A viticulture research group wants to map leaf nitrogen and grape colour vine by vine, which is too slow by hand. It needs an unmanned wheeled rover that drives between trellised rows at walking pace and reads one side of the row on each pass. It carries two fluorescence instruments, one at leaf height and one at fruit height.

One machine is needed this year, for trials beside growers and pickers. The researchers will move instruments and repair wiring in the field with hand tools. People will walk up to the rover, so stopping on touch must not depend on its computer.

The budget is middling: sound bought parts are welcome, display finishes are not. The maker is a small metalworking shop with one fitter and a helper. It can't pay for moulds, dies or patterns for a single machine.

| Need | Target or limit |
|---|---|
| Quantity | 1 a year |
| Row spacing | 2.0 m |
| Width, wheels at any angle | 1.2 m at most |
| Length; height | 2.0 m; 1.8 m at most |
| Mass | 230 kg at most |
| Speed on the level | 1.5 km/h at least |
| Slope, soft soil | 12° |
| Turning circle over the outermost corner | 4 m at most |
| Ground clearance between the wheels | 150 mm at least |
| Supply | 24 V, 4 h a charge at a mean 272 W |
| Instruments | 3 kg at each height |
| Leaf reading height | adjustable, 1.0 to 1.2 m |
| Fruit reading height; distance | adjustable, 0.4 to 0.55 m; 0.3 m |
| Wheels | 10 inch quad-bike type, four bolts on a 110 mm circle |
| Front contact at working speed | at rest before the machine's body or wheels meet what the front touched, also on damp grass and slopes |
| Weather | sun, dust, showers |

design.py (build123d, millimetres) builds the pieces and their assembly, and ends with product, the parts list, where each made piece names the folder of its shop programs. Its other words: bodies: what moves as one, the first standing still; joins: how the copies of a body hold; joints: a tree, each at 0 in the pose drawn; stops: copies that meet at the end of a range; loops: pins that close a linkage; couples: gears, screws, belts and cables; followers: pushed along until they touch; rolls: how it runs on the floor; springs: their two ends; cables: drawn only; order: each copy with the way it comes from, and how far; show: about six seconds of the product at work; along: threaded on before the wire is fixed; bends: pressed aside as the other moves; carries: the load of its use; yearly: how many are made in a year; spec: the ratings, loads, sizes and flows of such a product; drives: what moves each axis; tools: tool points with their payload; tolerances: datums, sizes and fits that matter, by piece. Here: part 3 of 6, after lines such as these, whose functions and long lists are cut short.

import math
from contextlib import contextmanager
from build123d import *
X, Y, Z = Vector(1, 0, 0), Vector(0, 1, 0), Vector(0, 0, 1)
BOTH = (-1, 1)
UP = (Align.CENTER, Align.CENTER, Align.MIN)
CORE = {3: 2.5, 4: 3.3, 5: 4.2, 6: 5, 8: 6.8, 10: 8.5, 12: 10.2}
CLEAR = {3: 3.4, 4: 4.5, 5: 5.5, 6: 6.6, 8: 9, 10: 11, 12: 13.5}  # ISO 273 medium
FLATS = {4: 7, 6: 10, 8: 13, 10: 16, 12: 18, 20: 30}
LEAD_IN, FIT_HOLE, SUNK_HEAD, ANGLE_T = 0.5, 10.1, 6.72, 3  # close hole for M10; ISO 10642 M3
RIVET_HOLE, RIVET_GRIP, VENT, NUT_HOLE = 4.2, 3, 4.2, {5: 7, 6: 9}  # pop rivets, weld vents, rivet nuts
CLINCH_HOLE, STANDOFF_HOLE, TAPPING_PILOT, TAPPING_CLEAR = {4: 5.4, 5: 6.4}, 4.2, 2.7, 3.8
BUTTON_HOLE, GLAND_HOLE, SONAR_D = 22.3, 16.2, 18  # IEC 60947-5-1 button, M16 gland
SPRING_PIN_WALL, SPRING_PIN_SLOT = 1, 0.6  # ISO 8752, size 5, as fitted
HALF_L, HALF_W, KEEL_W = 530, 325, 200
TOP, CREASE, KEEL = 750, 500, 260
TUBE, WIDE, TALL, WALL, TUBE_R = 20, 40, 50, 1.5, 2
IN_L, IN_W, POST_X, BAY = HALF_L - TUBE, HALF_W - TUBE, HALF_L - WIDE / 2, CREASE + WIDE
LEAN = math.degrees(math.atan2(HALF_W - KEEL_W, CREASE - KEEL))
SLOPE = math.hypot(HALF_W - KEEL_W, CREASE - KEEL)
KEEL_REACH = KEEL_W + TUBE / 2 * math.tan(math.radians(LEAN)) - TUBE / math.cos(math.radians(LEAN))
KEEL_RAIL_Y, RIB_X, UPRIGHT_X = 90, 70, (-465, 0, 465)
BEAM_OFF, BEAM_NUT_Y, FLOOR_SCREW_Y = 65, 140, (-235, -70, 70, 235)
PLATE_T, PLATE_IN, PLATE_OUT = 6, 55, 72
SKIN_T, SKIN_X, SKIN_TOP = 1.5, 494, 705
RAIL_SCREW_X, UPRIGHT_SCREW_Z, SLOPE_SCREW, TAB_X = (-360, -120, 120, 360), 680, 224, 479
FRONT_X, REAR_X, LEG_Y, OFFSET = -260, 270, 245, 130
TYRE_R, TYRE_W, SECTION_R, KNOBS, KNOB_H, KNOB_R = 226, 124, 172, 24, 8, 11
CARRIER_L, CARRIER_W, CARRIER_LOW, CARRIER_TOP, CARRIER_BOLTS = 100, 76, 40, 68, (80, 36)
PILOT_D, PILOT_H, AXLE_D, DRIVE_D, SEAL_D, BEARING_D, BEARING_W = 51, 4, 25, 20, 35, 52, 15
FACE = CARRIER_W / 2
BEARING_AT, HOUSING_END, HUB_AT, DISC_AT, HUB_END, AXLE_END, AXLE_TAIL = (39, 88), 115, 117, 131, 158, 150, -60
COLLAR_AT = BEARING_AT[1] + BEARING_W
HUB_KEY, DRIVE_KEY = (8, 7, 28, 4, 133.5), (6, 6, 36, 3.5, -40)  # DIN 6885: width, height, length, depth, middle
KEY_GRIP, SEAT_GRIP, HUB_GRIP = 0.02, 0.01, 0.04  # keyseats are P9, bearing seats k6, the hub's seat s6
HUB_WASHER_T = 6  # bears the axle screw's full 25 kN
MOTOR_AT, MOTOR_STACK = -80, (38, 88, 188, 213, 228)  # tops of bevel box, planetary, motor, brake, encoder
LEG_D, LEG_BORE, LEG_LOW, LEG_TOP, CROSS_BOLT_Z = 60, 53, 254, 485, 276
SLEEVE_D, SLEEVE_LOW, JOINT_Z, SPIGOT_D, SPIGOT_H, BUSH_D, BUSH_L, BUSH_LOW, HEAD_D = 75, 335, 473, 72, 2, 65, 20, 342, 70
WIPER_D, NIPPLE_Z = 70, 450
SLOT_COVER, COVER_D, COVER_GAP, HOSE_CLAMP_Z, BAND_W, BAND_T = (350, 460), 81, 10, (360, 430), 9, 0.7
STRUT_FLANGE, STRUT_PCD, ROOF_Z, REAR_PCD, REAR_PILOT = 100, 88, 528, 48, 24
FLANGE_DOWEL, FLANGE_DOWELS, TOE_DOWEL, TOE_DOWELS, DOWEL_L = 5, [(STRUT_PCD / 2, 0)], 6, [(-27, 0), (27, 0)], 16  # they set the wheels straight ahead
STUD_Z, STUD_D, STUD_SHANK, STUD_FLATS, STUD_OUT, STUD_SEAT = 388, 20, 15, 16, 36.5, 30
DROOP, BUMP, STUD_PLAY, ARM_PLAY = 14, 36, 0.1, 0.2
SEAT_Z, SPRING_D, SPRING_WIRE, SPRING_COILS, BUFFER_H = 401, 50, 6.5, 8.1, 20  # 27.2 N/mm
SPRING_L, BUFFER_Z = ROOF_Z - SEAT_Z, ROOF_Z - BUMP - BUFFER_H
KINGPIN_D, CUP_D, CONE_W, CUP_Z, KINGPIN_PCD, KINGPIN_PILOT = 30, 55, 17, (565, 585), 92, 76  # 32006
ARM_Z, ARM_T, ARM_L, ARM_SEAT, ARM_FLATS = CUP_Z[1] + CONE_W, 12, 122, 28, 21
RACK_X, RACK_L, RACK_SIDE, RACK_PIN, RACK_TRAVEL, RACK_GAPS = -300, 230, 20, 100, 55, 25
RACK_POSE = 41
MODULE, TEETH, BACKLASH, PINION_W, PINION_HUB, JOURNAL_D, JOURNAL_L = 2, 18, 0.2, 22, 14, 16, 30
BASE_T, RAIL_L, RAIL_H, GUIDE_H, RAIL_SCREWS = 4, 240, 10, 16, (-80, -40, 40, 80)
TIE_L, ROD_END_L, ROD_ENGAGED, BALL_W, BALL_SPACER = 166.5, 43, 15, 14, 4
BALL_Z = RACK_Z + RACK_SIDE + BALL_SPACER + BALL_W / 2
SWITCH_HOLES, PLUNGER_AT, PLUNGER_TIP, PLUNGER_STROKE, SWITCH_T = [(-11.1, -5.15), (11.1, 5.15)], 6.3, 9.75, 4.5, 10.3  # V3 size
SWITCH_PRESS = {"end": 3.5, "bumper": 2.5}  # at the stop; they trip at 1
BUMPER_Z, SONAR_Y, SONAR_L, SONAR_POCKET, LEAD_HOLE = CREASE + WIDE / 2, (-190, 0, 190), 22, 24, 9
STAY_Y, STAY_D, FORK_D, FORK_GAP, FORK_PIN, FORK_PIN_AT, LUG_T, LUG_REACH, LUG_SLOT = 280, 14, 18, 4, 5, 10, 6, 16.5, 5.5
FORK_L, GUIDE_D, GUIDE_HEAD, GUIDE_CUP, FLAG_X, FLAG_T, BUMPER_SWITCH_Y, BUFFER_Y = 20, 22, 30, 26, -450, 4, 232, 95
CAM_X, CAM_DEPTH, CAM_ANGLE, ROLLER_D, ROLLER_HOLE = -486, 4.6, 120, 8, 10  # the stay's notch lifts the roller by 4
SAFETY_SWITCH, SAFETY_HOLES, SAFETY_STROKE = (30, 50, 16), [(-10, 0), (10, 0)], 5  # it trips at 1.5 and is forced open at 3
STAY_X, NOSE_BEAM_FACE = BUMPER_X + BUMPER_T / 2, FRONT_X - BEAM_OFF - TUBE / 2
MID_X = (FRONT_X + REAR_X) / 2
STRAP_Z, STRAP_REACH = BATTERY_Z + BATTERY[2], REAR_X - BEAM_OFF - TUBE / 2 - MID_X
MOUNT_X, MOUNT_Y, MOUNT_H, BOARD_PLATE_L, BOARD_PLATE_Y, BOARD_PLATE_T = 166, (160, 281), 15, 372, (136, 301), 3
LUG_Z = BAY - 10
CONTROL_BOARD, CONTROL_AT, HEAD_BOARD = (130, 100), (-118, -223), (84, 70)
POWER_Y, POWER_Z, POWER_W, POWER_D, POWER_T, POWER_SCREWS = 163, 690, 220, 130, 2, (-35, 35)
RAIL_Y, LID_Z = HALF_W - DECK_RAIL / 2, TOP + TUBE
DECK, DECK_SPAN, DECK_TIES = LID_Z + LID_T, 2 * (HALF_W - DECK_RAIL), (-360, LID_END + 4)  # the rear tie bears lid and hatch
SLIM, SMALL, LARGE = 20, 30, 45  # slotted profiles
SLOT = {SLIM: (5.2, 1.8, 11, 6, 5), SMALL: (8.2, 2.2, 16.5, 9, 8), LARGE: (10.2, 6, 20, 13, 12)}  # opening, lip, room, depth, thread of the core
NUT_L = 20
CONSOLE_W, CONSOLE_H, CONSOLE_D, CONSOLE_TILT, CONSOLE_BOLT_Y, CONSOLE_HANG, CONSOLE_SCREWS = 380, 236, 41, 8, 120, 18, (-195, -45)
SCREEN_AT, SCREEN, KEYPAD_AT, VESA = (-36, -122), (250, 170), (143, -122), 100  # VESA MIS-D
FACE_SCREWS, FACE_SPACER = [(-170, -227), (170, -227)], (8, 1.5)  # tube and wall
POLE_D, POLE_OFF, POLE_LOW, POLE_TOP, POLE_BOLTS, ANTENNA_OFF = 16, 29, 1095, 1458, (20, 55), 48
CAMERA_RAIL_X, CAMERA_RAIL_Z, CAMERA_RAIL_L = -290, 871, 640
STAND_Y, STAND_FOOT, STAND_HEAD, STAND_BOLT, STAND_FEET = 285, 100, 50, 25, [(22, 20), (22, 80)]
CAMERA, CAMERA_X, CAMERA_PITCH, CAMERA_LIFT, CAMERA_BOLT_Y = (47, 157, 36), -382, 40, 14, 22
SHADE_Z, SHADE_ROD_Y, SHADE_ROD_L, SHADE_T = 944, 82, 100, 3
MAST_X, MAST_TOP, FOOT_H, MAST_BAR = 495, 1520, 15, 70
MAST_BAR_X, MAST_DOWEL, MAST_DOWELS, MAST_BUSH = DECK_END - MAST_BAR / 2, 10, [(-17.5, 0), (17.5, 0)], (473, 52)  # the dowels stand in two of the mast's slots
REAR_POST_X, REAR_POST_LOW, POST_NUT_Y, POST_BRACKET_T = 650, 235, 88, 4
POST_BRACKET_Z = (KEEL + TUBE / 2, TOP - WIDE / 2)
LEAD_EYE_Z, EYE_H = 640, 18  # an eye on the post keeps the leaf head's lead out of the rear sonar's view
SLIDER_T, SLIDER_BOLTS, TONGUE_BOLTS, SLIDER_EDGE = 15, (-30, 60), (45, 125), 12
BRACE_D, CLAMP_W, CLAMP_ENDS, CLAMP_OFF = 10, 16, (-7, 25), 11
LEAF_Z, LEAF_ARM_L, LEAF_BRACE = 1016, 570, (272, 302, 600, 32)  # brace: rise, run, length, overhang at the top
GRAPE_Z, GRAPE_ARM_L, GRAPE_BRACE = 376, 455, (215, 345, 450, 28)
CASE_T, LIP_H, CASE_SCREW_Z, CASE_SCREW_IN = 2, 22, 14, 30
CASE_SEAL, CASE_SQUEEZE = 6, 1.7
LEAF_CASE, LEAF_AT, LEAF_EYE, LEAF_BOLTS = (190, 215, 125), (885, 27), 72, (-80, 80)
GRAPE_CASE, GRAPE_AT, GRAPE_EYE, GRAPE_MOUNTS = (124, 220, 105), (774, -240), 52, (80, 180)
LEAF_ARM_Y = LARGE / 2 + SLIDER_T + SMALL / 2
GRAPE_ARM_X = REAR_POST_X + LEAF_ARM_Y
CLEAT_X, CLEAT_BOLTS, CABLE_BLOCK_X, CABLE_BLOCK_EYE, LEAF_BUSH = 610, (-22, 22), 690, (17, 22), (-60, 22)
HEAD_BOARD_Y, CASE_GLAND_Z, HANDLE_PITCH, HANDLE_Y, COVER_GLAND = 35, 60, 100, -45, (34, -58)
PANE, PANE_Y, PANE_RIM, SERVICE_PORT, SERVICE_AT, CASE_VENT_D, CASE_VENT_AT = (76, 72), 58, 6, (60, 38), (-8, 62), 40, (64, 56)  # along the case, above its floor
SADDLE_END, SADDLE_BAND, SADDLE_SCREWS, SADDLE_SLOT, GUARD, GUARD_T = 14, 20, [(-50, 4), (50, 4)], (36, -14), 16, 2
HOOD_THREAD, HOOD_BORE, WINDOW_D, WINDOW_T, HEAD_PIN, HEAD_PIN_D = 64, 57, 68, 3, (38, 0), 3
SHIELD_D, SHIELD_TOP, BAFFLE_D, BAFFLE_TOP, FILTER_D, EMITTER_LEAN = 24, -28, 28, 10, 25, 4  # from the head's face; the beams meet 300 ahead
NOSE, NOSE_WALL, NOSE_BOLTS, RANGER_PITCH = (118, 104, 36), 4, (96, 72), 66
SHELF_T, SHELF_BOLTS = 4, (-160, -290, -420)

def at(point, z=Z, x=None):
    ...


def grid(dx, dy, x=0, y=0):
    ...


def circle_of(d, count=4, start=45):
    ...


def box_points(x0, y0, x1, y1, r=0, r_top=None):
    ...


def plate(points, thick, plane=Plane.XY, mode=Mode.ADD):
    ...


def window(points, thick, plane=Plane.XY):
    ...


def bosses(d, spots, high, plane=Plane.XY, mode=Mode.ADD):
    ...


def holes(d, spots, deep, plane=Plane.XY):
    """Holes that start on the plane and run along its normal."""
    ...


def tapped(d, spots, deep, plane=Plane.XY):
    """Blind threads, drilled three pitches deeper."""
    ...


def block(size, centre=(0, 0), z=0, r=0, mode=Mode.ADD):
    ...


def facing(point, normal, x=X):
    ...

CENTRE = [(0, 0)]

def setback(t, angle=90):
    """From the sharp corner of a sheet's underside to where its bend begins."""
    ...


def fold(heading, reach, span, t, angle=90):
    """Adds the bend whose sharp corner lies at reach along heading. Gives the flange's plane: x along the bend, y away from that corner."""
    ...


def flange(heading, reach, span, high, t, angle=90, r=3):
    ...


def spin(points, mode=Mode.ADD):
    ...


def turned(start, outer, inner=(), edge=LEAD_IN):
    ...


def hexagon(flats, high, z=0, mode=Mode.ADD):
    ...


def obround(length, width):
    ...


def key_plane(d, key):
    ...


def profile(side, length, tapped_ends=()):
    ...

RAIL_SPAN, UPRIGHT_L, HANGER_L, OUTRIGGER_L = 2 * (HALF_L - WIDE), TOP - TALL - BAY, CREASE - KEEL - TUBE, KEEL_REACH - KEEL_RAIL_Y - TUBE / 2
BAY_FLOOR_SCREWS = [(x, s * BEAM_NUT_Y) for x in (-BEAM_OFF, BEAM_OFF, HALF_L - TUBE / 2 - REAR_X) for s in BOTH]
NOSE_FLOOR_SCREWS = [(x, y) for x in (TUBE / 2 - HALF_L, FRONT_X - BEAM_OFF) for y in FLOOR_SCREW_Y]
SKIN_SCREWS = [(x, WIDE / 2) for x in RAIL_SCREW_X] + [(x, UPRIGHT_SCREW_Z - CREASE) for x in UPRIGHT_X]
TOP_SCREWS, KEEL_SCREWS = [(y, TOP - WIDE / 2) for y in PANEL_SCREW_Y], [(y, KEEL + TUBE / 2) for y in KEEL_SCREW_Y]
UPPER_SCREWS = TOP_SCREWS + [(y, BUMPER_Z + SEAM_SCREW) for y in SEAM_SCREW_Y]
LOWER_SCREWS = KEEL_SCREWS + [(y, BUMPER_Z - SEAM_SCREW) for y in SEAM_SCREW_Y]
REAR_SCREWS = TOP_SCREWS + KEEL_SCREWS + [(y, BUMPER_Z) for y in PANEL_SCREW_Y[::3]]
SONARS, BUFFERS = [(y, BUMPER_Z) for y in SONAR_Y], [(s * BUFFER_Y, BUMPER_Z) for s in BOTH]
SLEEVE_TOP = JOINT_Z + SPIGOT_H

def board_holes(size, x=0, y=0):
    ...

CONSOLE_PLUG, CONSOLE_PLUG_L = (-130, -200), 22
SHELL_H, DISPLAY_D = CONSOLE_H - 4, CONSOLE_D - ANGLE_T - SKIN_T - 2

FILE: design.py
SHELL_MID = SHELL_H / 2 - CONSOLE_H


def make_console_shell():
    """Its face lies on z = 0, seen from inside."""
    t, dx, dy = SKIN_T, CONSOLE_W / 2 - setback(SKIN_T), SHELL_H / 2 - setback(SKIN_T)
    with BuildPart() as part:
        plate(box_points(-dx, -dy, dx, dy), t)
        for s in BOTH:
            side = flange(X * s, CONSOLE_W / 2, (1 - dy, dy - 1), CONSOLE_D - ANGLE_T - 0.5, t, r=1)
            holes(CLEAR[4], [(-s * (v - SHELL_MID), CONSOLE_D - 17) for v in CONSOLE_SCREWS], t, side)
            flange(Y * s, SHELL_H / 2, (1 - dx, dx - 1), CONSOLE_D - ANGLE_T - 0.5, t, r=1)
        block((*SCREEN, t), (-SCREEN_AT[0], SCREEN_AT[1] - SHELL_MID), r=2, mode=Mode.SUBTRACT)
        holes(GLAND_HOLE, [(-KEYPAD_AT[0], KEYPAD_AT[1] - SHELL_MID)], t)
        holes(CLEAR[4], [(u, v - SHELL_MID) for u, v in FACE_SCREWS], t)
    return part.part


def make_console_spacer():
    (d, wall), length = FACE_SPACER, CONSOLE_D - ANGLE_T - SKIN_T
    with BuildPart() as part:
        bosses(d, CENTRE, length)
        holes(d - 2 * wall, CENTRE, length)
    return part.part


def make_display():
    with BuildPart() as part:
        block((SCREEN[0] + 30, SCREEN[1] + 30, DISPLAY_D), r=4)
        holes(4, grid(VESA, VESA), 9)
        for d, length in ((23, 6), (16, CONSOLE_PLUG_L)):  # its lead's plug
            bosses(d, [(CONSOLE_PLUG[0] - SCREEN_AT[0], CONSOLE_PLUG[1] - SCREEN_AT[1])], length, Plane.XY.offset(-length))
    return part.part


def make_display_glass():
    with BuildPart() as part:
        block((SCREEN[0] + 10, SCREEN[1] + 10, 1.8), z=DISPLAY_D)
    return part.part


def make_keypad():
    with BuildPart() as part:
        block((76, 176, 6), r=5)
        block((52, 42, 5), (0, 56), 6, 3)  # battery meter
        with Locations((0, -22, 6)), GridLocations(20, 26, 3, 4):
            Box(14, 14, 2, align=UP)
    return part.part


def make_visor():
    with BuildPart() as part:
        plate(box_points(-SMALL / 2, -200, 152, 200, 5), SHADE_T)
        holes(CLEAR[6], [(0, s * CONSOLE_BOLT_Y) for s in BOTH], SHADE_T)
    return part.part


def make_antenna_pole():
    length = POLE_TOP - POLE_LOW
    with BuildPart() as part:
        bosses(POLE_D, CENTRE, length)
        holes(CLEAR[6], [(0, z) for z in POLE_BOLTS], POLE_D, Plane.YZ.offset(-POLE_D / 2))
        tapped(6, CENTRE, 14, facing(Z * length, -Z))
    return part.part


def make_pole_saddle():
    with BuildPart() as part:
        plate(box_points(SMALL / 2 - POLE_OFF, -13, 13, 13, 3), 70)
        holes(POLE_D + 0.25, CENTRE, 70)
        holes(CLEAR[6], [(0, z) for z in POLE_BOLTS], 2 * POLE_D, Plane.YZ.offset(-POLE_D))
    return part.part


def make_antenna_plate():
    with BuildPart() as part:
        plate([(-16, -14, 8), (ANTENNA_OFF + 48, -52, 30), (ANTENNA_OFF + 48, 52, 30), (-16, 14, 8)], 3)
        holes(CLEAR[6], [(0, 0), (ANTENNA_OFF, 0)], 3)
    return part.part


def make_antenna():
    with BuildPart() as part:
        spin([(0, 0), (40, 0), (40, 10, 4), (24, 20, 12), (0, 21)])
        holes(6, CENTRE, 11)
    return part.part


# ================================================================ stereo camera
def make_camera_rail():
    with BuildPart() as part:
        profile(SMALL, CAMERA_RAIL_L)
    return part.part


def camera_stand():
    """The upright's back lies on x = 0, its outer edge on y = 0."""
    t, high = ANGLE_T, CAMERA_RAIL_Z - DECK
    plate(box_points(-32, 0, -setback(t), STAND_FOOT), t)
    holes(CLEAR[5], [(-x, y) for x, y in STAND_FEET], t)
    upright = fold(X, 0, (-STAND_FOOT, 0), t)
    plate([(0, setback(t)), (0, high + 13, 3), (-STAND_HEAD, high + 13, 3), (-STAND_FOOT, 20, 3), (-STAND_FOOT, setback(t))], t, upright)
    holes(CLEAR[6], [(-STAND_BOLT, high)], t, upright)


def make_left_camera_stand():
    with BuildPart() as part:
        camera_stand()
    return part.part


def make_right_camera_stand():
    with BuildPart() as part:
        camera_stand()
        mirror(about=Plane.XZ, mode=Mode.REPLACE)
    return part.part


CAMERA_SCREWS = [(0, s * CAMERA_PITCH / 2) for s in BOTH]


def make_camera_plate():
    reach = CAMERA_RAIL_X - CAMERA_X
    with BuildPart() as part:
        plate(box_points(-16, -36, reach + SMALL / 2, 36, 4), 4)
        holes(CLEAR[4], CAMERA_SCREWS, 4)
        holes(CLEAR[6], [(reach, s * CAMERA_BOLT_Y) for s in BOTH], 4)
    return part.part


def make_camera_block():
    with BuildPart() as part:
        block((30, 60, CAMERA_LIFT))
        holes(CLEAR[4], CAMERA_SCREWS, CAMERA_LIFT)
    return part.part


LENSES = [(s * 60, CAMERA[2] / 2) for s in BOTH]


def make_stereo_camera():
    with BuildPart() as part:
        block(CAMERA, r=4)
        holes(22, LENSES, 4, Plane.YZ.offset(-CAMERA[0] / 2))
        holes(4, CAMERA_SCREWS, 9)
    return part.part


def make_camera_lens():
    with BuildPart() as part:
        spin([(0, 0), (11, 0), (11, 3.5), (8, 3.5), (7, 2), (0, 3)])
    return part.part


def make_sun_shade():
    with BuildPart() as part:
        plate(box_points(-150, -190, 28, 190, 5), SHADE_T)
        holes(CLEAR[8], [(0, s * SHADE_ROD_Y) for s in BOTH], SHADE_T)
    return part.part


# ================================================================ mast, post and sensor carriers
MAST_L, REAR_POST_L = MAST_TOP - LID_Z - FOOT_H, TOP + 10 - REAR_POST_LOW


def make_mast():
    with BuildPart() as part:
        profile(LARGE, MAST_L, [0])
    return part.part


def make_mast_foot():
    with BuildPart() as part:
        plate(box_points(-26, -26, 26, LARGE / 2 + SLIDER_T, 4), FOOT_H)
        holes(CLEAR[12], CENTRE, FOOT_H)
        holes(MAST_DOWEL + 0.2, MAST_DOWELS, FOOT_H)
    return part.part


def make_rear_post():
    with BuildPart() as part:
        profile(LARGE, REAR_POST_L)
    return part.part


def make_end_cap(side=LARGE):
    core = SLOT[side][4]
    with BuildPart() as part:
        block((side, side, 3), r=side / 15)
        turned(-core, [(CORE[core] + 0.04, 1)])
    return part.part


def make_post_bracket():
    t, reach = POST_BRACKET_T, REAR_POST_X - HALF_L - SKIN_T
    with BuildPart() as part:
        plate(box_points(-28, LARGE / 2 - POST_NUT_Y - 14, 28, -setback(t), 4, 0), t)
        holes(CLEAR[6], [(0, LARGE / 2 - POST_NUT_Y)], t)
        holes(CLEAR[6], [(s * 15, reach) for s in BOTH], t, flange(Y, 0, (-28, 28), reach + 16, t))
    return part.part


def make_post_gusset():
    wide = POST_NUT_Y - LARGE / 2 - POST_BRACKET_T - 11
    with BuildPart() as part:
        plate([(7, 0), (90, 0), (90, 5), (6, wide), (0, wide), (0, 7)], POST_BRACKET_T)
    return part.part


def make_carriage_plate():
    low, high, half, tip = SLIDER_BOLTS[0] - SLIDER_EDGE, SLIDER_BOLTS[1] + SLIDER_EDGE, SMALL / 2, TONGUE_BOLTS[1] + 20
    with BuildPart() as part:
        plate([(-22, low, 4), (22, low, 4), (22, -half, 8), (tip, -half, 4), (tip, half, 4), (22, half, 8), (22, high, 4), (-22, high, 4)], SLIDER_T)
        holes(CLEAR[6], [(0, v) for v in SLIDER_BOLTS] + [(u, 0) for u in TONGUE_BOLTS], SLIDER_T)
    return part.part


def make_leaf_arm():
    with BuildPart() as part:
        profile(SMALL, LEAF_ARM_L)
    return part.part


def make_grape_arm():
    with BuildPart() as part:
        profile(SMALL, GRAPE_ARM_L)
    return part.part


def make_cable_cleat():
    with BuildPart() as part:
        block((62, 30, 18), r=3)
        block((30, 30, 14), mode=Mode.SUBTRACT)
        holes(CLEAR[6], [(x, 0) for x in CLEAT_BOLTS], 18)
    return part.part


def make_cable_block():
    with BuildPart() as part:
        plate([(-10, 0), (30, 0), (28, 36, 8), (6, 36, 8), (6, 18), (-10, 18, 2)], 20, Plane.XZ.offset(-10))
        holes(6.1, [CABLE_BLOCK_EYE], 20, Plane.XZ.offset(-10))
        holes(CLEAR[6], CENTRE, 18)
    return part.part


def make_leaf_brace():
    with BuildPart() as part:
        bosses(BRACE_D, CENTRE, LEAF_BRACE[2])
    return part.part


def make_grape_brace():
    with BuildPart() as part:
        bosses(BRACE_D, CENTRE, GRAPE_BRACE[2])
    return part.part


def make_rod_clamp():
    """It swivels on its own bolt, beside the brace, until that is tightened."""
    with BuildPart() as part:
        plate(box_points(-CLAMP_W / 2, CLAMP_ENDS[0], CLAMP_W / 2, CLAMP_ENDS[1]), SLIDER_T)
        holes(CLEAR[6], CENTRE, SLIDER_T)
        holes(BRACE_D + 0.2, [(CLAMP_OFF, SLIDER_T / 2)], CLAMP_W, Plane.YZ.offset(-CLAMP_W / 2))
        holes(6, CENTRE, CLAMP_ENDS[1], facing((0, CLAMP_OFF, SLIDER_T / 2), Y))
    return part.part


# ================================================================ optical sensors; they look along -y
def case_screws(size):
    return [(s * (size[1] / 2 - CASE_SCREW_IN), CASE_SCREW_Z) for s in BOTH]


def sensor_tray(size, eye, opening):
    """Floor, two end walls and two lips for the cover. Gives the planes of the front and back walls."""
    (w, length, high), t, back = size, CASE_T, setback(CASE_T)
    dx, dy, wide = w / 2 - t - back, length / 2 - back, w / 2 - t - 0.3
    plate(box_points(-dx, -dy, dx, dy), t)
    holes(STANDOFF_HOLE, board_holes(HEAD_BOARD, 0, HEAD_BOARD_Y), t)
    half = [(dx - 1, back), (dx - 1, back + 2), (wide, back + 2), (wide, high - t - 0.2, 2.5)]
    walls = [fold(Y * s, length / 2, (1 - dx, dx - 1), t) for s in BOTH]
    for s, wall in zip(BOTH, walls):
        plate(half + [(-p[0], *p[1:]) for p in half[::-1]], t, wall)
        holes(CLINCH_HOLE[4], case_screws(size), t, flange(X * s, w / 2 - t, (1 - dy, dy - 1), LIP_H, t))
    holes(opening, [(0, eye)], t, walls[0])
    holes(GLAND_HOLE, [(0, CASE_GLAND_Z)], t, walls[1])
    return walls


def sensor_cover(size):
    """Upside down. Gives the plane of its rear side."""
    (w, length, high), t = size, CASE_T
    block((w - 2 * setback(t), length, t))
    for s in BOTH:
        side = flange(X * s, w / 2, (-length / 2, length / 2), high - 1, t, r=2)
        holes(CLEAR[4], [(u, high - v) for u, v in case_screws(size)], t, side)
    return side


def case_seal(size):
    """An arch inside an end wall: the cover squeezes it, and its feet close the tray's corners."""
    side, roof, lip = size[0] / 2 - CASE_T + CASE_SQUEEZE, size[2] - CASE_T + CASE_SQUEEZE, size[0] / 2 - 2 * CASE_T
    half = [(side, roof, 3.5), (side, LIP_H + 4), (lip, LIP_H), (lip, CASE_T, 2), (lip - CASE_SEAL, CASE_T), (lip - CASE_SEAL, LIP_H + 2),
            (side - CASE_SEAL, LIP_H + 6), (side - CASE_SEAL, roof - CASE_SEAL)]
    plate(half + [(-p[0], *p[1:]) for p in half[::-1]], CASE_SEAL)


def make_leaf_case_seal():
    with BuildPart() as part:
        case_seal(LEAF_CASE)
    return part.part


def make_grape_case_seal():
    with BuildPart() as part:
        case_seal(GRAPE_CASE)
    return part.part


def make_leaf_sensor_tray():
    with BuildPart() as part:
        front, back = sensor_tray(LEAF_CASE, LEAF_EYE, HOOD_THREAD + 0.4)
        holes(HEAD_PIN_D, [(-HEAD_PIN[0], LEAF_EYE)], CASE_T, front)
        holes(LEAD_HOLE, [LEAF_BUSH], CASE_T, back)
        holes(CLEAR[6], [(x, LEAF_ARM_Y - LEAF_AT[1]) for x in LEAF_BOLTS], CASE_T)
    return part.part


def make_leaf_sensor_cover():
    with BuildPart() as part:
        sensor_cover(LEAF_CASE)
    return part.part


def make_grape_sensor_tray():
    with BuildPart() as part:
        front, _ = sensor_tray(GRAPE_CASE, GRAPE_EYE, 83)
        holes(CLINCH_HOLE[4], grid(*NOSE_BOLTS, 0, GRAPE_EYE), CASE_T, front)
        holes(CLEAR[6], grid(*GRAPE_MOUNTS), CASE_T)
    return part.part


def roof_holes(screw_hole):
    """Upside down."""
    holes(CLEAR[4], [(0, s * HANDLE_PITCH / 2 - HANDLE_Y) for s in BOTH], CASE_T)
    holes(GLAND_HOLE, under([COVER_GLAND]), CASE_T)
    holes(screw_hole, under(SADDLE_SCREWS), CASE_T)


def make_grape_sensor_cover():
    (w, h), (u, v), high = SERVICE_PORT, SERVICE_AT, GRAPE_CASE[2]
    with BuildPart() as part:
        rear = sensor_cover(GRAPE_CASE)
        roof_holes(CLINCH_HOLE[4])
        block((PANE[0] - 2 * PANE_RIM, PANE[1] - 2 * PANE_RIM, CASE_T), (0, -PANE_Y), r=3, mode=Mode.SUBTRACT)
        window(box_points(u - w / 2, high - v - h / 2, u + w / 2, high - v + h / 2, 3), CASE_T, rear)
        holes(CASE_VENT_D + 0.3, [(CASE_VENT_AT[0], high - CASE_VENT_AT[1])], CASE_T, rear)
    return part.part


def make_handle_saddle():
    """Upside down. It stiffens the cover under the handle, and runs down both sides as a band."""
    (w, length, high), t = GRAPE_CASE, SKIN_T
    reach = w / 2 + t + 0.3
    with BuildPart() as part:
        plate(box_points(setback(t) - reach, -SADDLE_END, reach - setback(t), length / 2, 3, 0), t)
        for s in BOTH:
            flange(X * s, reach, sorted((-s * length / 2, s * (SADDLE_BAND - length / 2))), high, t)
        roof_holes(CLEAR[4])
        block((22, 8, t), under([SADDLE_SLOT])[0], r=2, mode=Mode.SUBTRACT)
    return part.part


def make_corner_guard():
    """The case's corner lies on the origin."""
    with BuildPart() as part:
        block((GUARD, GUARD, GUARD), (GUARD_T - GUARD / 2,) * 2, GUARD_T - GUARD)
        fillet(part.edges(), 1)
        block((GUARD, GUARD, GUARD), (-GUARD / 2,) * 2, -GUARD, mode=Mode.SUBTRACT)
    return part.part


def make_pane_frame():
    with BuildPart() as part:
        block((PANE[0] + 2 * PANE_RIM, PANE[1] + 2 * PANE_RIM, ANGLE_T), r=3)
        block((PANE[0] + 0.5, PANE[1] + 0.5, ANGLE_T), mode=Mode.SUBTRACT)
    return part.part


def make_cover_pane():
    with BuildPart() as part:
        block((*PANE, 2))
    return part.part


def make_service_cover():
    """A blanking grommet over the way to the head board's programming socket."""
    w, h = SERVICE_PORT
    with BuildPart() as part:
        block((w + 6, h + 6, 2), r=3)
        block((w + 0.4, h + 0.4, CASE_T), z=-CASE_T, r=3)
        block((w + 2, h + 2, 2), z=-CASE_T - 2, r=4)
    return part.part


def make_case_vent():
    """A grille over a membrane that passes air and no water."""
    with BuildPart() as part:
        turned(-9, [(CASE_VENT_D, 0), (CASE_VENT_D + 8, 4)], edge=1)
        holes(CASE_VENT_D - 6, CENTRE, 9, Plane.XY.offset(-9))
        for rise, length in ((0, 36), (6, 34), (-6, 34), (12, 26), (-12, 26)):
            block((length, 3, 3), (0, rise), 1, 1, Mode.SUBTRACT)
    return part.part


LEAF_HOOD = (-13, [(HOOD_THREAD, 0), (80, 8)], [(HOOD_BORE, 3), (WINDOW_D, 8)])
GRAPE_HOOD = (-13, [(HOOD_THREAD, 0), (102, 62)], [(HOOD_BORE, 3), (WINDOW_D, 8), (92, 62)])
HOOD_RELIEF = (HOOD_THREAD - 2.3, -4.5, -1.5)
BAFFLE = (SHIELD_TOP - 6, [(BAFFLE_D, BAFFLE_TOP)], [(SHIELD_D + 0.2, SHIELD_TOP), (22, BAFFLE_TOP - WINDOW_T), (FILTER_D + 0.2, BAFFLE_TOP)], 0.3)


def hood(shape):
    d, start, end = HOOD_RELIEF
    turned(*shape)
    spin(box_points(d / 2, start, d, end), Mode.SUBTRACT)


def make_leaf_hood():
    with BuildPart() as part:
        hood(LEAF_HOOD)
    return part.part


def make_grape_hood():
    with BuildPart() as part:
        hood(GRAPE_HOOD)
    return part.part


def make_sensor_window():
    """The emitters' window: a clear ring round the baffle."""
    with BuildPart() as part:
        bosses(WINDOW_D - 0.4, CENTRE, WINDOW_T)
        holes(BAFFLE_D + 0.4, CENTRE, WINDOW_T)
    return part.part


def make_light_baffle():
    with BuildPart() as part:
        turned(*BAFFLE)
    return part.part


def make_detector_filter():
    """It stops all four exciting colours and passes the chlorophyll's red and far-red glow."""
    with BuildPart() as part:
        bosses(FILTER_D, CENTRE, WINDOW_T)
    return part.part


def make_optical_head():
    """Six round and three rectangular emitters lean in round three photodiodes, inside a light shield."""
    with BuildPart() as part:
        spin([(0, -62), (36, -62), (36, 0), (HOOD_THREAD / 2, 0), (HOOD_THREAD / 2, -40), (0, -40)])
        block((6, 6, 10), (HEAD_PIN[0] - 0.5, 0), -10)
        bosses(HEAD_PIN_D - 0.1, [HEAD_PIN], CASE_T - 0.2)  # clocks the head in the wall
        bosses(SHIELD_D, CENTRE, 12, Plane.XY.offset(SHIELD_TOP - 12))
        holes(8.5, circle_of(12, 3), 6, Plane.XY.offset(SHIELD_TOP - 6))
        lean = lambda angle: Rot(0, 0, angle) * Pos(23.5, 0, -43) * Rot(0, -EMITTER_LEAN, 0)
        with Locations(*[lean(120 * k + s * 18) for k in range(3) for s in BOTH]):
            Cone(4.5, 6, 20, align=UP)
        with Locations(*[lean(120 * k + 60) for k in range(3)]):
            Box(10, 14, 20, align=UP)
    return part.part


def make_sensor_nose():
    """Its front lies on z = 0."""
    w, high, deep = NOSE
    with BuildPart() as part:
        block(NOSE, z=-deep, r=4)
        block((82, 80, deep - NOSE_WALL), z=-deep, r=16, mode=Mode.SUBTRACT)
        holes(HOOD_THREAD + 0.6, CENTRE, NOSE_WALL, Plane.XY.offset(-NOSE_WALL))
        holes(HEAD_PIN_D + 0.2, [HEAD_PIN], NOSE_WALL, Plane.XY.offset(-NOSE_WALL))
        holes(CLEAR[4], grid(*NOSE_BOLTS), deep, Plane.XY.offset(-deep))
        holes(TAPPING_PILOT, [(s * RANGER_PITCH / 2, -deep / 2) for s in BOTH], 9, Plane.XZ.offset(-high / 2))
    return part.part


def make_berry_camera():
    """Colour and infrared camera under a two-eyed range finder."""
    with BuildPart() as part:
        block((RANGER_PITCH + 12, 30, 2.5), r=3)
        block((40, 34, 38), r=3)
        block((54, 30, 28), (0, -4), 38, 2)
        bosses(28, [(0, 20)], 30, Plane.XZ)
        bosses(16, [(-13, 52), (13, 52)], 27, Plane.XZ)
        holes(20, [(0, 20)], 3, Plane.XZ.offset(27))
        holes(12, [(-13, 52), (13, 52)], 3, Plane.XZ.offset(24))
        holes(TAPPING_CLEAR, [(s * RANGER_PITCH / 2, 0) for s in BOTH], 2.5)
    return part.part


def make_handle():
    half = HANDLE_PITCH / 2
    with BuildPart() as part:
        with BuildLine(Plane.YZ) as bow:
            FilletPolyline((-half, 0), (-half, 32), (half, 32), (half, 0), radius=14)
        with BuildSketch(), Locations((0, -half)):
            Circle(6)
        sweep(path=bow.line)
        holes(4, [(0, -half), (0, half)], 10)
    return part.part


def make_sensor_shelf():
    with BuildPart() as part:
        plate(box_points(-SMALL / 2, SMALL / 2 - GRAPE_ARM_L, 126, -132, 4), SHELF_T)
        holes(CLEAR[6], [(0, y) for y in SHELF_BOLTS], SHELF_T)
        holes(CLEAR[6], grid(*GRAPE_MOUNTS, GRAPE_AT[0] - GRAPE_ARM_X, GRAPE_AT[1]), SHELF_T)
    return part.part


def make_leaf_guard():
    """The upright plate that fends shoots off the grape sensor's hood."""
    t, near, far, reach = ANGLE_T, 460, 265, 16
    with BuildPart() as part:
        plate(box_points(setback(t) - reach, -near, 12, -far), t)
        holes(CLEAR[6], [(0, y) for y in SHELF_BOLTS[1:]], t)
        flange(-X, reach, (-near, -far), 176, t, r=2)
    return part.part


# ================================================================ standard parts
def make_cap_screw(d, length):
    head, key = {3: (5.5, 2.5), 4: (7, 3), 5: (8.5, 4), 6: (10, 5), 8: (13, 6), 10: (16, 8), 12: (18, 10)}[d]
    with BuildPart() as part:
        turned(-length, [(d, 0), (head, d)], edge=0)
        hexagon(key, d / 2, d / 2, Mode.SUBTRACT)
    return part.part


def make_button_screw(d, length):
    head, high, key = {4: (7.6, 2.2, 2.5), 5: (9.5, 2.75, 3), 6: (10.5, 3.3, 4), 8: (14, 4.4, 5)}[d]
    with BuildPart() as part:
        spin([(0, -length), (d / 2, -length), (d / 2, 0), (head / 2, 0), (head / 2, high / 5), (head * 0.38, high * 0.7), (head / 4, high), (0, high)])
        hexagon(key, high, high / 3, Mode.SUBTRACT)
    return part.part


def make_sunk_screw(d, length):
    with BuildPart() as part:
        spin([(0, -length), (d / 2, -length), (d / 2, -0.62 * d), (1.12 * d, 0), (0, 0)])
        hexagon(2, 1.2, -1.2, Mode.SUBTRACT)
    return part.part


def make_hex_bolt(d, length):
    with BuildPart() as part:
        hexagon(FLATS[d], 0.64 * d)
        bosses(d, CENTRE, length, Plane.XY.offset(-length))
    return part.part


def make_set_screw(d, length):
    with BuildPart() as part:
        turned(-length, [(d, 0)])
        hexagon(d / 2, 2.5, -2.5, Mode.SUBTRACT)
    return part.part


def make_tapping_screw():
    with BuildPart() as part:
        spin([(0, -9.5), (1.75, -6.7), (1.75, 0), (3.4, 0), (3.4, 1.5), (2.2, 2.8), (0, 2.8)])
        hexagon(2.5, 1.5, 1.3, Mode.SUBTRACT)
    return part.part


def make_thumb_screw():
    with BuildPart() as part:
        turned(-10, [(4, 0), (8, 6), (16, 9.5)])
    return part.part


def make_eye_bolt():
    with BuildPart() as part:
        turned(-NUT_DEPTH[LARGE], [(6, 0), (20, 6)])
        with Locations((0, 0, EYE_H)):
            Torus(14, 3.8, rotation=(0, 90, 0))
    return part.part


def make_dowel(d, length):
    """ISO 2338 m6."""
    with BuildPart() as part:
        turned(0, [(d + SEAT_GRIP, length)])
    return part.part


def make_spring_pin(d, length):
    """ISO 8752, as fitted; its slot faces x, the line of the load."""
    with BuildPart() as part:
        turned(0, [(d, length)])
        holes(d - 2 * SPRING_PIN_WALL, CENTRE, length)
        block((d, SPRING_PIN_SLOT, length), (d / 2, 0), mode=Mode.SUBTRACT)
    return part.part


def make_shade_rod():
    with BuildPart() as part:
        turned(-SHADE_ROD_L, [(8, 0)])
    return part.part


def make_nut(d, high, flats=None):
    with BuildPart() as part:
        hexagon(flats or FLATS[d], high)
        holes(d, CENTRE, high)
    return part.part


def make_lock_nut(d):
    high, top, collar = {6: (5.2, 7, 9.4), 8: (6.8, 9.2, 12.2), 10: (8.4, 11.4, 15), 20: (18, 24, 28)}[d]
    with BuildPart() as part:
        hexagon(FLATS[d], high)
        turned(0, [(collar, top)], edge=1)
        holes(d, CENTRE, top)
    return part.part


def make_ring(bore, outside, high):
    with BuildPart() as part:
        turned(0, [(outside, high)], [(bore, high)], 0)
    return part.part


def make_circlip(bore, outside, high):
    with BuildPart() as part:
        add(make_ring(bore, outside, high))
        window(box_points(0, -bore / 10, outside, bore / 10), high)
    return part.part


def make_key(key):
    with BuildPart() as part:
        extrude(obround(key[2], key[0]), key[1])
    return part.part


def make_blind_rivet():
    with BuildPart() as part:
        spin([(1.2, 1.7), (2.7, 1.4), (4.2, 0.6), (4.2, 0), (2, 0), (2, -RIVET_GRIP), (2.9, -RIVET_GRIP - 0.6), (2.2, -RIVET_GRIP - 4), (0, -RIVET_GRIP - 4), (0, 0.5), (1.2, 0.5)])
    return part.part


def make_rivet_nut(d):
    with BuildPart() as part:
        turned(-d - 7, [(NUT_HOLE[d], 0)], [(d, -4), (d + 0.8, 0)], 0)
    return part.part


def make_clinch_nut(d):
    with BuildPart() as part:
        turned(-0.9, [(CLINCH_HOLE[d], 0), ({4: 7.9, 5: 8.7}[d], 2)], [(d, 2)], 0)
    return part.part


NUT_DEPTH = {SMALL: 8, LARGE: 12}


def make_slot_nut(side, d, places=(0,)):
    """The profile's face lies on z = 0, its slot runs along x."""
    opening, lip, room, _, _ = SLOT[side]
    half = [(opening / 2 - 0.1, -0.6), (opening / 2 - 0.1, -lip), (room / 2 - 0.5, -lip), (room / 2 - 0.5, -lip - 2.5), (room / 2 - 3.5, -NUT_DEPTH[side])]
    with BuildPart() as part:
        plate((half if d < 8 else half[2:]) + [(-y, z) for y, z in (half if d < 8 else half[2:])[::-1]], places[-1] - places[0] + NUT_L, Plane.YZ.offset(places[0] - NUT_L / 2))
        holes(d, [(u, 0) for u in places], side, facing((0, 0, 0), -Z))
    return part.part


def make_rubber_mount():
    with BuildPart() as part:
        turned(-18, [(6, 0), (20, MOUNT_H)])
        holes(6, CENTRE, 9, facing(Z * MOUNT_H, -Z))
    return part.part


def make_gland():
    with BuildPart() as part:
        spin([(5, -8), (8, -8), (8, 5.5), (10.6, 5.5), (10.6, 19), (7.6, 25), (5, 25)])
        hexagon(19, 3.5)
        holes(10, CENTRE, 3.5)
    return part.part


def make_lip_seal(d, outside):
    r, out = d / 2 - 0.3, outside / 2 + 0.1
    with BuildPart() as part:
        spin([(r + 1.5, 0), (out, 0), (out, 7), (out - 2.4, 7), (out - 2.4, 2), (r + 2.5, 2), (r + 2.5, 6.5), (r + 1.5, 6.5), (r, 5), (r + 1.5, 2)])
    return part.part


def make_wheel_bearing_outer():
    with BuildPart() as part:
        turned(0, [(BEARING_D, BEARING_W)], [(44, 0.3), (33.7, BEARING_W - 0.3), (44, BEARING_W)], 0)
    return part.part


def make_kingpin_cup():
    with BuildPart() as part:
        spin([(22.1, 0), (CUP_D / 2, 0, 1), (CUP_D / 2, 13), (25.8, 13)])
    return part.part


def make_kingpin_cone():
    with BuildPart() as part:
        spin([(KINGPIN_D / 2, 0), (18, 0), (18, 2), (22.6, 2), (26, 14), (21, 15), (21, CONE_W), (KINGPIN_D / 2, CONE_W, 1)])
    return part.part


# ================================================================ putting it together
COPIES, BODIES, JOINS, STEPS = {}, {"chassis": []}, [], [[]]
JOINTS, STOPS, LOOPS, SPRINGS, DRIVES, FOLLOWERS, BENDS = [], [], [], [], [], [], []


def xyz(v):
    return [round(c, 4) + 0.0 for c in Vector(v)]


def spot(place, *point):
    return xyz((place * Pos(*point)).position)


def along(place, way=Z):
    return (place * Pos(way)).position - place.position


def copy(piece, place, body="chassis", **joins):
    """Lists one copy, with the copies that it is joined to by kind of join, and gives its name."""
    COPIES.setdefault(piece, []).append(place)
    name = f"{piece}-{len(COPIES[piece])}"
    BODIES.setdefault(body, []).append(name)
    for kind, others in joins.items():
        JOINS.extend([name, other, kind] for other in ([others] if isinstance(others, str) else others))
    return name


def step(names, way=Z, travel=60, **more):
    straight = {"from": xyz(way), "travel": travel} if STEPS[-1] and "path" not in more else {}
    STEPS[-1].append({"put": list(names), **straight, **more})
    return names


def put(piece, place, body="chassis", way=None, travel=60, **joins):
    """One copy in a step of its own; it comes along its own z unless a way is given."""
    return step([copy(piece, place, body, **joins)], along(place) if way is None else way, travel)[0]


def put_all(piece, face, spots, body="chassis", travel=40, **joins):
    """Like copies on one face, which come along its normal."""
    return step([copy(piece, face * Pos(*p), body, **joins) for p in spots], along(face), travel)


@contextmanager
def group(name, way=Z, travel=200, **more):
    """What is put inside is built aside, then brought in as one."""
    STEPS.append([])
    yield
    steps = STEPS.pop()
    STEPS[-1].append({"group": name, "steps": steps})
    step(["@" + name], way, travel, **more)


def joint(name, kind, on, moves, point, axis, **more):
    JOINTS.append({"name": name, "type": kind, "on": on, "moves": moves, "at": xyz(point), "axis": xyz(axis), **more})


def stop(name, value, *between):
    STOPS.append({"joint": name, "at": value, "between": list(between)})


FLIP, SIDE_NAME = Rot(180, 0, 0), {-1: "left", 1: "right"}
SIDE = {-1: Rot(0, 0, 0), 1: Rot(0, 0, 180)}  # turns what is laid out for the left side to either side
END = {s: at((s * HALF_L, 0, 0), X * s, Y * s) for s in BOTH}  # the hull's end faces, seen from outside
FLANK = {s: SIDE[s] * at((0, -HALF_W, CREASE), -Y, X) for s in BOTH}
BILGE = {s: FLANK[s] * Rot(LEAN, 0, 0) for s in BOTH}


def lift(z):
    return Pos(0, 0, z)


def under(spots):
    """The same spots, on a face that is turned over."""
    return [(x, -y) for x, y in spots]

def weld_frame():
    f, nuts, keel_z = {}, [], KEEL + TUBE / 2
    crosswise = lambda x, z: at((x, 0, z), Z, Y * math.copysign(1, x))
    f["keel", -1] = put("Front keel tube", END[-1] * Pos(0, keel_z, -TUBE / 2))
    rails = {s: put("Keel rail", Pos(0, s * KEEL_RAIL_Y, keel_z), weld=f["keel", -1]) for s in BOTH}
    f["keel", 1] = put("Rear keel tube", END[1] * Pos(0, keel_z, -TUBE / 2), weld=rails.values())
    put("Battery tray", Pos(MID_X, 0, KEEL + TUBE), weld=rails.values())
    for s in BOTH:
        f["keel", 0] = put("Outrigger", at((RIB_X, s * (KEEL_REACH - OUTRIGGER_L / 2), keel_z), X * s, Y * s), way=Y * s, weld=rails[s])
        middle = -SLOPE / 2 - TUBE / 2 * math.tan(math.radians(LEAN))
        ribs = {e: put("Sloping rib", Pos(x, 0, 0) * BILGE[s] * at((0, middle, -TUBE / 2), X, -Y), way=Y * s, weld=f["keel", e]) for e, x in ((-1, -POST_X), (0, RIB_X), (1, POST_X))}
        standing = lambda x, z: Pos(x, 0, z) * SIDE[s] * at((0, TUBE / 2 - HALF_W, 0), -X, Z)
        for e in BOTH:
            f["post", e, s] = put("Corner post", standing(e * POST_X, (TOP + CREASE) / 2), way=Z, weld=ribs[e])
            f["tab", e, s] = put("Skin tab", Pos(e * TAB_X, 0, 0) * BILGE[s] * Pos(0, -SLOPE_SCREW, -WALL) * Rot(0, 0, -90 * e * s), weld=ribs[e])
        posts, f["tab", 0, s] = [f["post", e, s] for e in BOTH], ribs[0]
        f["rail", s] = put("Crease rail", SIDE[s] * Pos(0, TUBE / 2 - HALF_W, BUMPER_Z), way=Y * s, weld=posts + [ribs[0]])
        uprights = [put("Side upright", standing(x, BAY + UPRIGHT_L / 2), way=Z, weld=f["rail", s]) for x in UPRIGHT_X]
        nuts.append((FLANK[s], [((-s * x, y), tube_name) for (x, y), tube_name in zip(SKIN_SCREWS, [f["rail", s]] * len(RAIL_SCREW_X) + uprights)]))
        nuts.append((BILGE[s], [((-s * x, -SLOPE_SCREW), f["tab", e, s]) for e, x in ((-1, -TAB_X), (0, RIB_X), (1, TAB_X))]))
        put("Top rail", SIDE[s] * Pos(0, TUBE / 2 - HALF_W, TOP - TALL / 2), weld=posts + uprights)
    for e, name, axle in ((-1, "Front", FRONT_X), (1, "Rear", REAR_X)):
        posts = [f["post", e, s] for s in BOTH]
        f["crease", e] = put(f"{name} crease tube", crosswise(e * (HALF_L - TUBE / 2), BUMPER_Z), way=X * e, weld=posts)
        f["top", e] = put(f"{name} top tube", crosswise(e * (HALF_L - TUBE / 2), TOP - WIDE / 2), weld=posts)
        hangers = [put("Hanger", at((axle - e * BEAM_OFF, s * KEEL_RAIL_Y, CREASE - HANGER_L / 2), X, Z), way=Z, weld=rails[s]) for s in BOTH]
        for k in BOTH:
            f["beam", e, k] = put("Axle beam" if k > 0 else "Battery beam" if e > 0 else "Nose beam", crosswise(axle + k * BEAM_OFF, BUMPER_Z), weld=[f["rail", s] for s in BOTH] + hangers * (k == -e))
        for s in BOTH:
            put(f"{name} strut plate", Pos(axle, s * LEG_Y, BAY) * SIDE[-s], weld=[f["beam", e, k] for k in BOTH] + [f["rail", s]])
            for y in MOUNT_Y:
                put("Mount lug", Pos(MID_X + e * MOUNT_X, s * y, LUG_Z - BASE_T) * Rot(0, 0, 90 * e), way=X * -e, weld=f["beam", e, -e])
    for s in BOTH:
        put("Switch lug", BUMPER_SWITCH[s] * lift(-BASE_T), way=X, weld=f["crease", -1])
    for e, axle in ((-1, FRONT_X), (1, REAR_X)):
        for k in BOTH:
            put_all("Rivet nut M6", Pos(axle + k * BEAM_OFF, 0, BAY), [(0, -BEAM_NUT_Y), (0, BEAM_NUT_Y)], crimp=f["beam", e, k])
        put("Rivet nut M6", at((MID_X + e * STRAP_REACH, 0, BUMPER_Z), X * -e), crimp=f["beam", e, -e])
    put_all("Rivet nut M6", at((NOSE_BEAM_FACE, 0, BUMPER_Z), -X, Y), [(-STAY_Y, 0), (STAY_Y, 0)], crimp=f["beam", -1, -1])
    put_all("Rivet nut M6", END[-1], BUFFERS, crimp=f["crease", -1])
    put_all("Rivet nut M6", Pos(REAR_X, 0, BAY), BAY_FLOOR_SCREWS[-2:], crimp=f["crease", 1])
    for z, tube_name in zip(POST_BRACKET_Z, ("keel", "top")):
        put_all("Rivet nut M6", END[1], [(-POST_NUT_Y, z), (POST_NUT_Y, z)], crimp=f[tube_name, 1])
    for e, spots in ((-1, UPPER_SCREWS + LOWER_SCREWS), (1, REAR_SCREWS)):
        nuts.append((END[e], [(p, f["top" if p in TOP_SCREWS else "keel" if p in KEEL_SCREWS else "crease", e]) for p in spots]))
    nuts.append((lift(CREASE) * FLIP, [(p, f["crease", -1] if p[0] < -IN_L else f["beam", -1, -1]) for p in NOSE_FLOOR_SCREWS]))
    nuts.append((POWER_WALL, [(p, f["top", 1]) for p in PANEL_HANGERS]))
    for face, places in nuts:
        step([copy("Rivet nut M5", face * Pos(*p), crimp=tube_name) for p, tube_name in places], along(face), 40)


POWER_WALL, PANEL_HANGERS = at((IN_L, 0, TOP - WIDE / 2), -X, Y), [(s * POWER_Y + u, 0) for s in BOTH for u in POWER_SCREWS]
BUMPER_SWITCH = {s: Pos(FLAG_X - PLUNGER_TIP, s * BUMPER_SWITCH_Y, BUMPER_Z - SAFETY_SWITCH[2] / 2) * Rot(0, 0, -90) for s in BOTH}
SAFETY_SWITCHES = {s: Pos(CAM_X, s * BUMPER_SWITCH_Y, BUMPER_Z - SAFETY_SWITCH[2] / 2) * SIDE[-s] for s in BOTH}


def rack_pin(s):
    return Vector(RACK_X, s * RACK_PIN + RACK_POSE, BALL_Z)


def steer_angle(s):
    """How far the tie rod has turned that side's kingpin, about z."""
    reach = rack_pin(s) - Vector(FRONT_X, s * LEG_Y, BALL_Z)
    opening = math.acos((ARM_L ** 2 + reach.length ** 2 - TIE_L ** 2) / (2 * ARM_L * reach.length))
    return math.degrees(math.atan2(-reach.Y, -reach.X) - s * opening)


CORNERS = {f"{end} {side}": Pos(x, s * LEG_Y, 0) * Rot(0, 0, steer_angle(s) if end == "front" else 0) * SIDE[-s]  # y points outward
           for end, x in (("front", FRONT_X), ("rear", REAR_X)) for side, s in (("left", -1), ("right", 1))}
AXLES = {name: place * at((0, 0, TYRE_R), Y, -X) for name, place in CORNERS.items()}  # z outward, y up
WHEELS = {name: place * Rot(0, 0, -90 - 360 / KNOBS) for name, place in AXLES.items()}


def build_hub(name):
    axle, wheel, leg, turning = AXLES[name], WHEELS[name], f"{name} leg", f"{name} wheel"
    out = along(axle)
    with group(f"{name} hub", out, 130):
        housing, inner_rings = put("Hub housing", axle, leg), []
        for z in BEARING_AT:
            inner_rings.append(copy("Wheel bearing inner", axle * lift(z), turning))
            step([copy("Wheel bearing outer", axle * lift(z), leg), inner_rings[-1]], out, 90)
            if z == BEARING_AT[0]:
                step([copy("Outer spacer", axle, leg), copy("Inner spacer", axle, turning)], out, 80)
        put("Housing circlip", axle * lift(COLLAR_AT), leg, snap=housing)
        put("Hub seal", axle * lift(HOUSING_END) * FLIP, leg, out, press=housing)
        shaft = put("Axle", wheel, turning, travel=200, press=inner_rings)
        put("Axle circlip", axle * lift(BEARING_AT[0]) * FLIP, turning, travel=110, snap=shaft)
        put("Drive key", wheel * key_plane(DRIVE_D, DRIVE_KEY).location, turning, press=shaft)
        put("Hub key", wheel * key_plane(AXLE_D, HUB_KEY).location, turning, press=shaft)
    put_all("Cap screw M8x25", axle * lift(FACE + 10), grid(*CARRIER_BOLTS), leg)
    put("Hub", wheel, turning, press=shaft)
    put("Hub washer", axle * lift(AXLE_END), turning)
    put("Axle screw", axle * lift(AXLE_END + HUB_WASHER_T), turning)
    drive = CORNERS[name] * lift(TYRE_R)
    unit = [copy("Drive gearbox", drive, leg), copy("Drive output", wheel, turning)]
    step(unit + [copy(f"Drive {part}", drive * Pos(0, MOTOR_AT), leg) for part in ("motor", "brake", "encoder")], -out)
    put_all("Cap screw M8x25", axle * lift(-FACE - 10) * FLIP, grid(*CARRIER_BOLTS), leg)
    joint(turning, "hinge", leg, turning, spot(axle, 0, 0, OFFSET), out * math.copysign(1, -out.Y))
    # 0.48 N m x 140 x 0.7, at 1.8 km/h. Climbing 12 degrees in soft soil asks 35 N m a wheel, 43 at the rear when the front tyres are at their grip.
    # The brake's 0.5 N m x 140 is no more than the gear's peak, and three times what holds the robot on 12 degrees.
    DRIVES.append({"joint": turning, "by": unit, "rated": 46, "peak": 70, "speed": 128, "brake": True})


def build_strut(name):
    place, leg, steered = CORNERS[name], f"{name} leg", name.startswith("front")
    upper = f"{name} strut" if steered else "chassis"
    cones = []
    if steered:
        joint(f"{name} kingpin", "hinge", "chassis", upper, spot(place, 0, 0, CUP_Z[0]), Z)
        with group(f"{name} kingpin housing", travel=80):
            housing = put("Kingpin housing", square := Pos(place.position))
            for seat in (square * lift(CUP_Z[0]) * FLIP, square * lift(CUP_Z[1])):
                cones.append(copy("Kingpin cone", seat, upper))
                step([copy("Kingpin cup", seat, press=housing), cones[-1]], along(seat))
                if len(cones) == 1:
                    put("Kingpin seal", square * lift(BAY), way=-Z, press=housing)
                    put("Kingpin spacer", square, upper)
        put_all("Cap screw M8x30", square * lift(BAY + PLATE_T + 10), circle_of(KINGPIN_PCD))
        put_all("Lock nut M8", square * lift(BAY) * FLIP, circle_of(KINGPIN_PCD))
    joint(f"{name} spring", "slide", upper, leg, spot(place, 0, 0, STUD_Z), Z, range=[-DROOP, BUMP])
    with group(f"{name} strut", -Z, 420):
        put("Leg", place, leg)
        put("Spring seat", place, leg, travel=130)
        buffer = put("Bump stop", place * lift(BUFFER_Z), leg)
        with group(f"{name} sleeve"):
            sleeve = put("Strut sleeve", place, upper)
            put("Strut bush", place * lift(BUSH_LOW), upper, -Z, press=sleeve)
            put("Strut wiper", place * lift(BUSH_LOW) * FLIP, upper, press=sleeve)
            put("Strut bush", place * lift(SLEEVE_TOP - BUSH_L), upper, press=sleeve)
        put("Tapped stud", place * at((0, 0, STUD_Z), -X, Z), leg)
        stud = put("Guide stud", place * at((0, 0, STUD_Z), X, Z), leg)
        put("Cap screw M6x45", place * at((STUD_SEAT, 0, STUD_Z), X), leg)
        covers = [put("Slot cover", place * SIDE[s], upper, along(place * SIDE[s], X)) for s in BOTH]
        for z in HOSE_CLAMP_Z[::-1]:
            put("Hose clamp", place * lift(z), upper, -Z, 200, clamp=covers)
        put("Grease nipple", place * at((0, SLEEVE_D / 2, NIPPLE_Z), Y, X), upper)
        put("Motor carrier", AXLES[name], leg, -Z)
        put("Cap screw M10x90", place * at((FACE, 0, CROSS_BOLT_Z), X), leg, travel=100)
        put("Lock nut M10", place * at((-FACE, 0, CROSS_BOLT_Z), -X), leg)
        spring = put("Strut spring", place * lift(SEAT_Z), upper, travel=120)
        head = put("Kingpin head" if steered else "Rear head", place, upper, travel=80, press=cones)
        put_all("Flange dowel", place * lift(JOINT_Z + 8 - DOWEL_L), FLANGE_DOWELS, upper, 80, press=[head, sleeve])
        put_all("Cap screw M6x18", place * lift(JOINT_Z + 8), circle_of(STRUT_PCD), upper)
        build_hub(name)
    if not steered:
        put_all("Toe dowel", place * lift(BAY + PLATE_T - DOWEL_L), TOE_DOWELS, press=[head, f"Rear strut plate-{len(COPIES['Rear head'])}"])
        put_all("Cap screw M8x16", place * lift(BAY + PLATE_T), circle_of(REAR_PCD))
    stop(f"{name} spring", -DROOP, stud, sleeve)
    stop(f"{name} spring", BUMP, buffer, head)
    SPRINGS.append({"copy": spring, "from": [leg, spot(place, 0, 0, SEAT_Z)], "to": [upper, spot(place, 0, 0, ROOF_Z)]})


RACK_RATIO = math.pi * MODULE * TEETH / 360  # mm a degree
STRAIGHT, LOCK = -RACK_POSE / RACK_RATIO, RACK_TRAVEL / RACK_RATIO


def fit_switch(s, kind, place, cam, pressed):
    name, press = f"{SIDE_NAME[s]} {kind} switch", SWITCH_PRESS[kind]
    out = 0 if pressed else press
    plunger = step([copy("Microswitch", place), copy("Switch plunger", place * Pos(0, out), name)])[1]
    joint(name, "slide", "chassis", name, spot(place, PLUNGER_AT, PLUNGER_TIP, 5), along(place, Y), range=[press - out - PLUNGER_STROKE, press - out])
    FOLLOWERS.append({"joint": name, "between": [plunger, cam], "toward": 1})
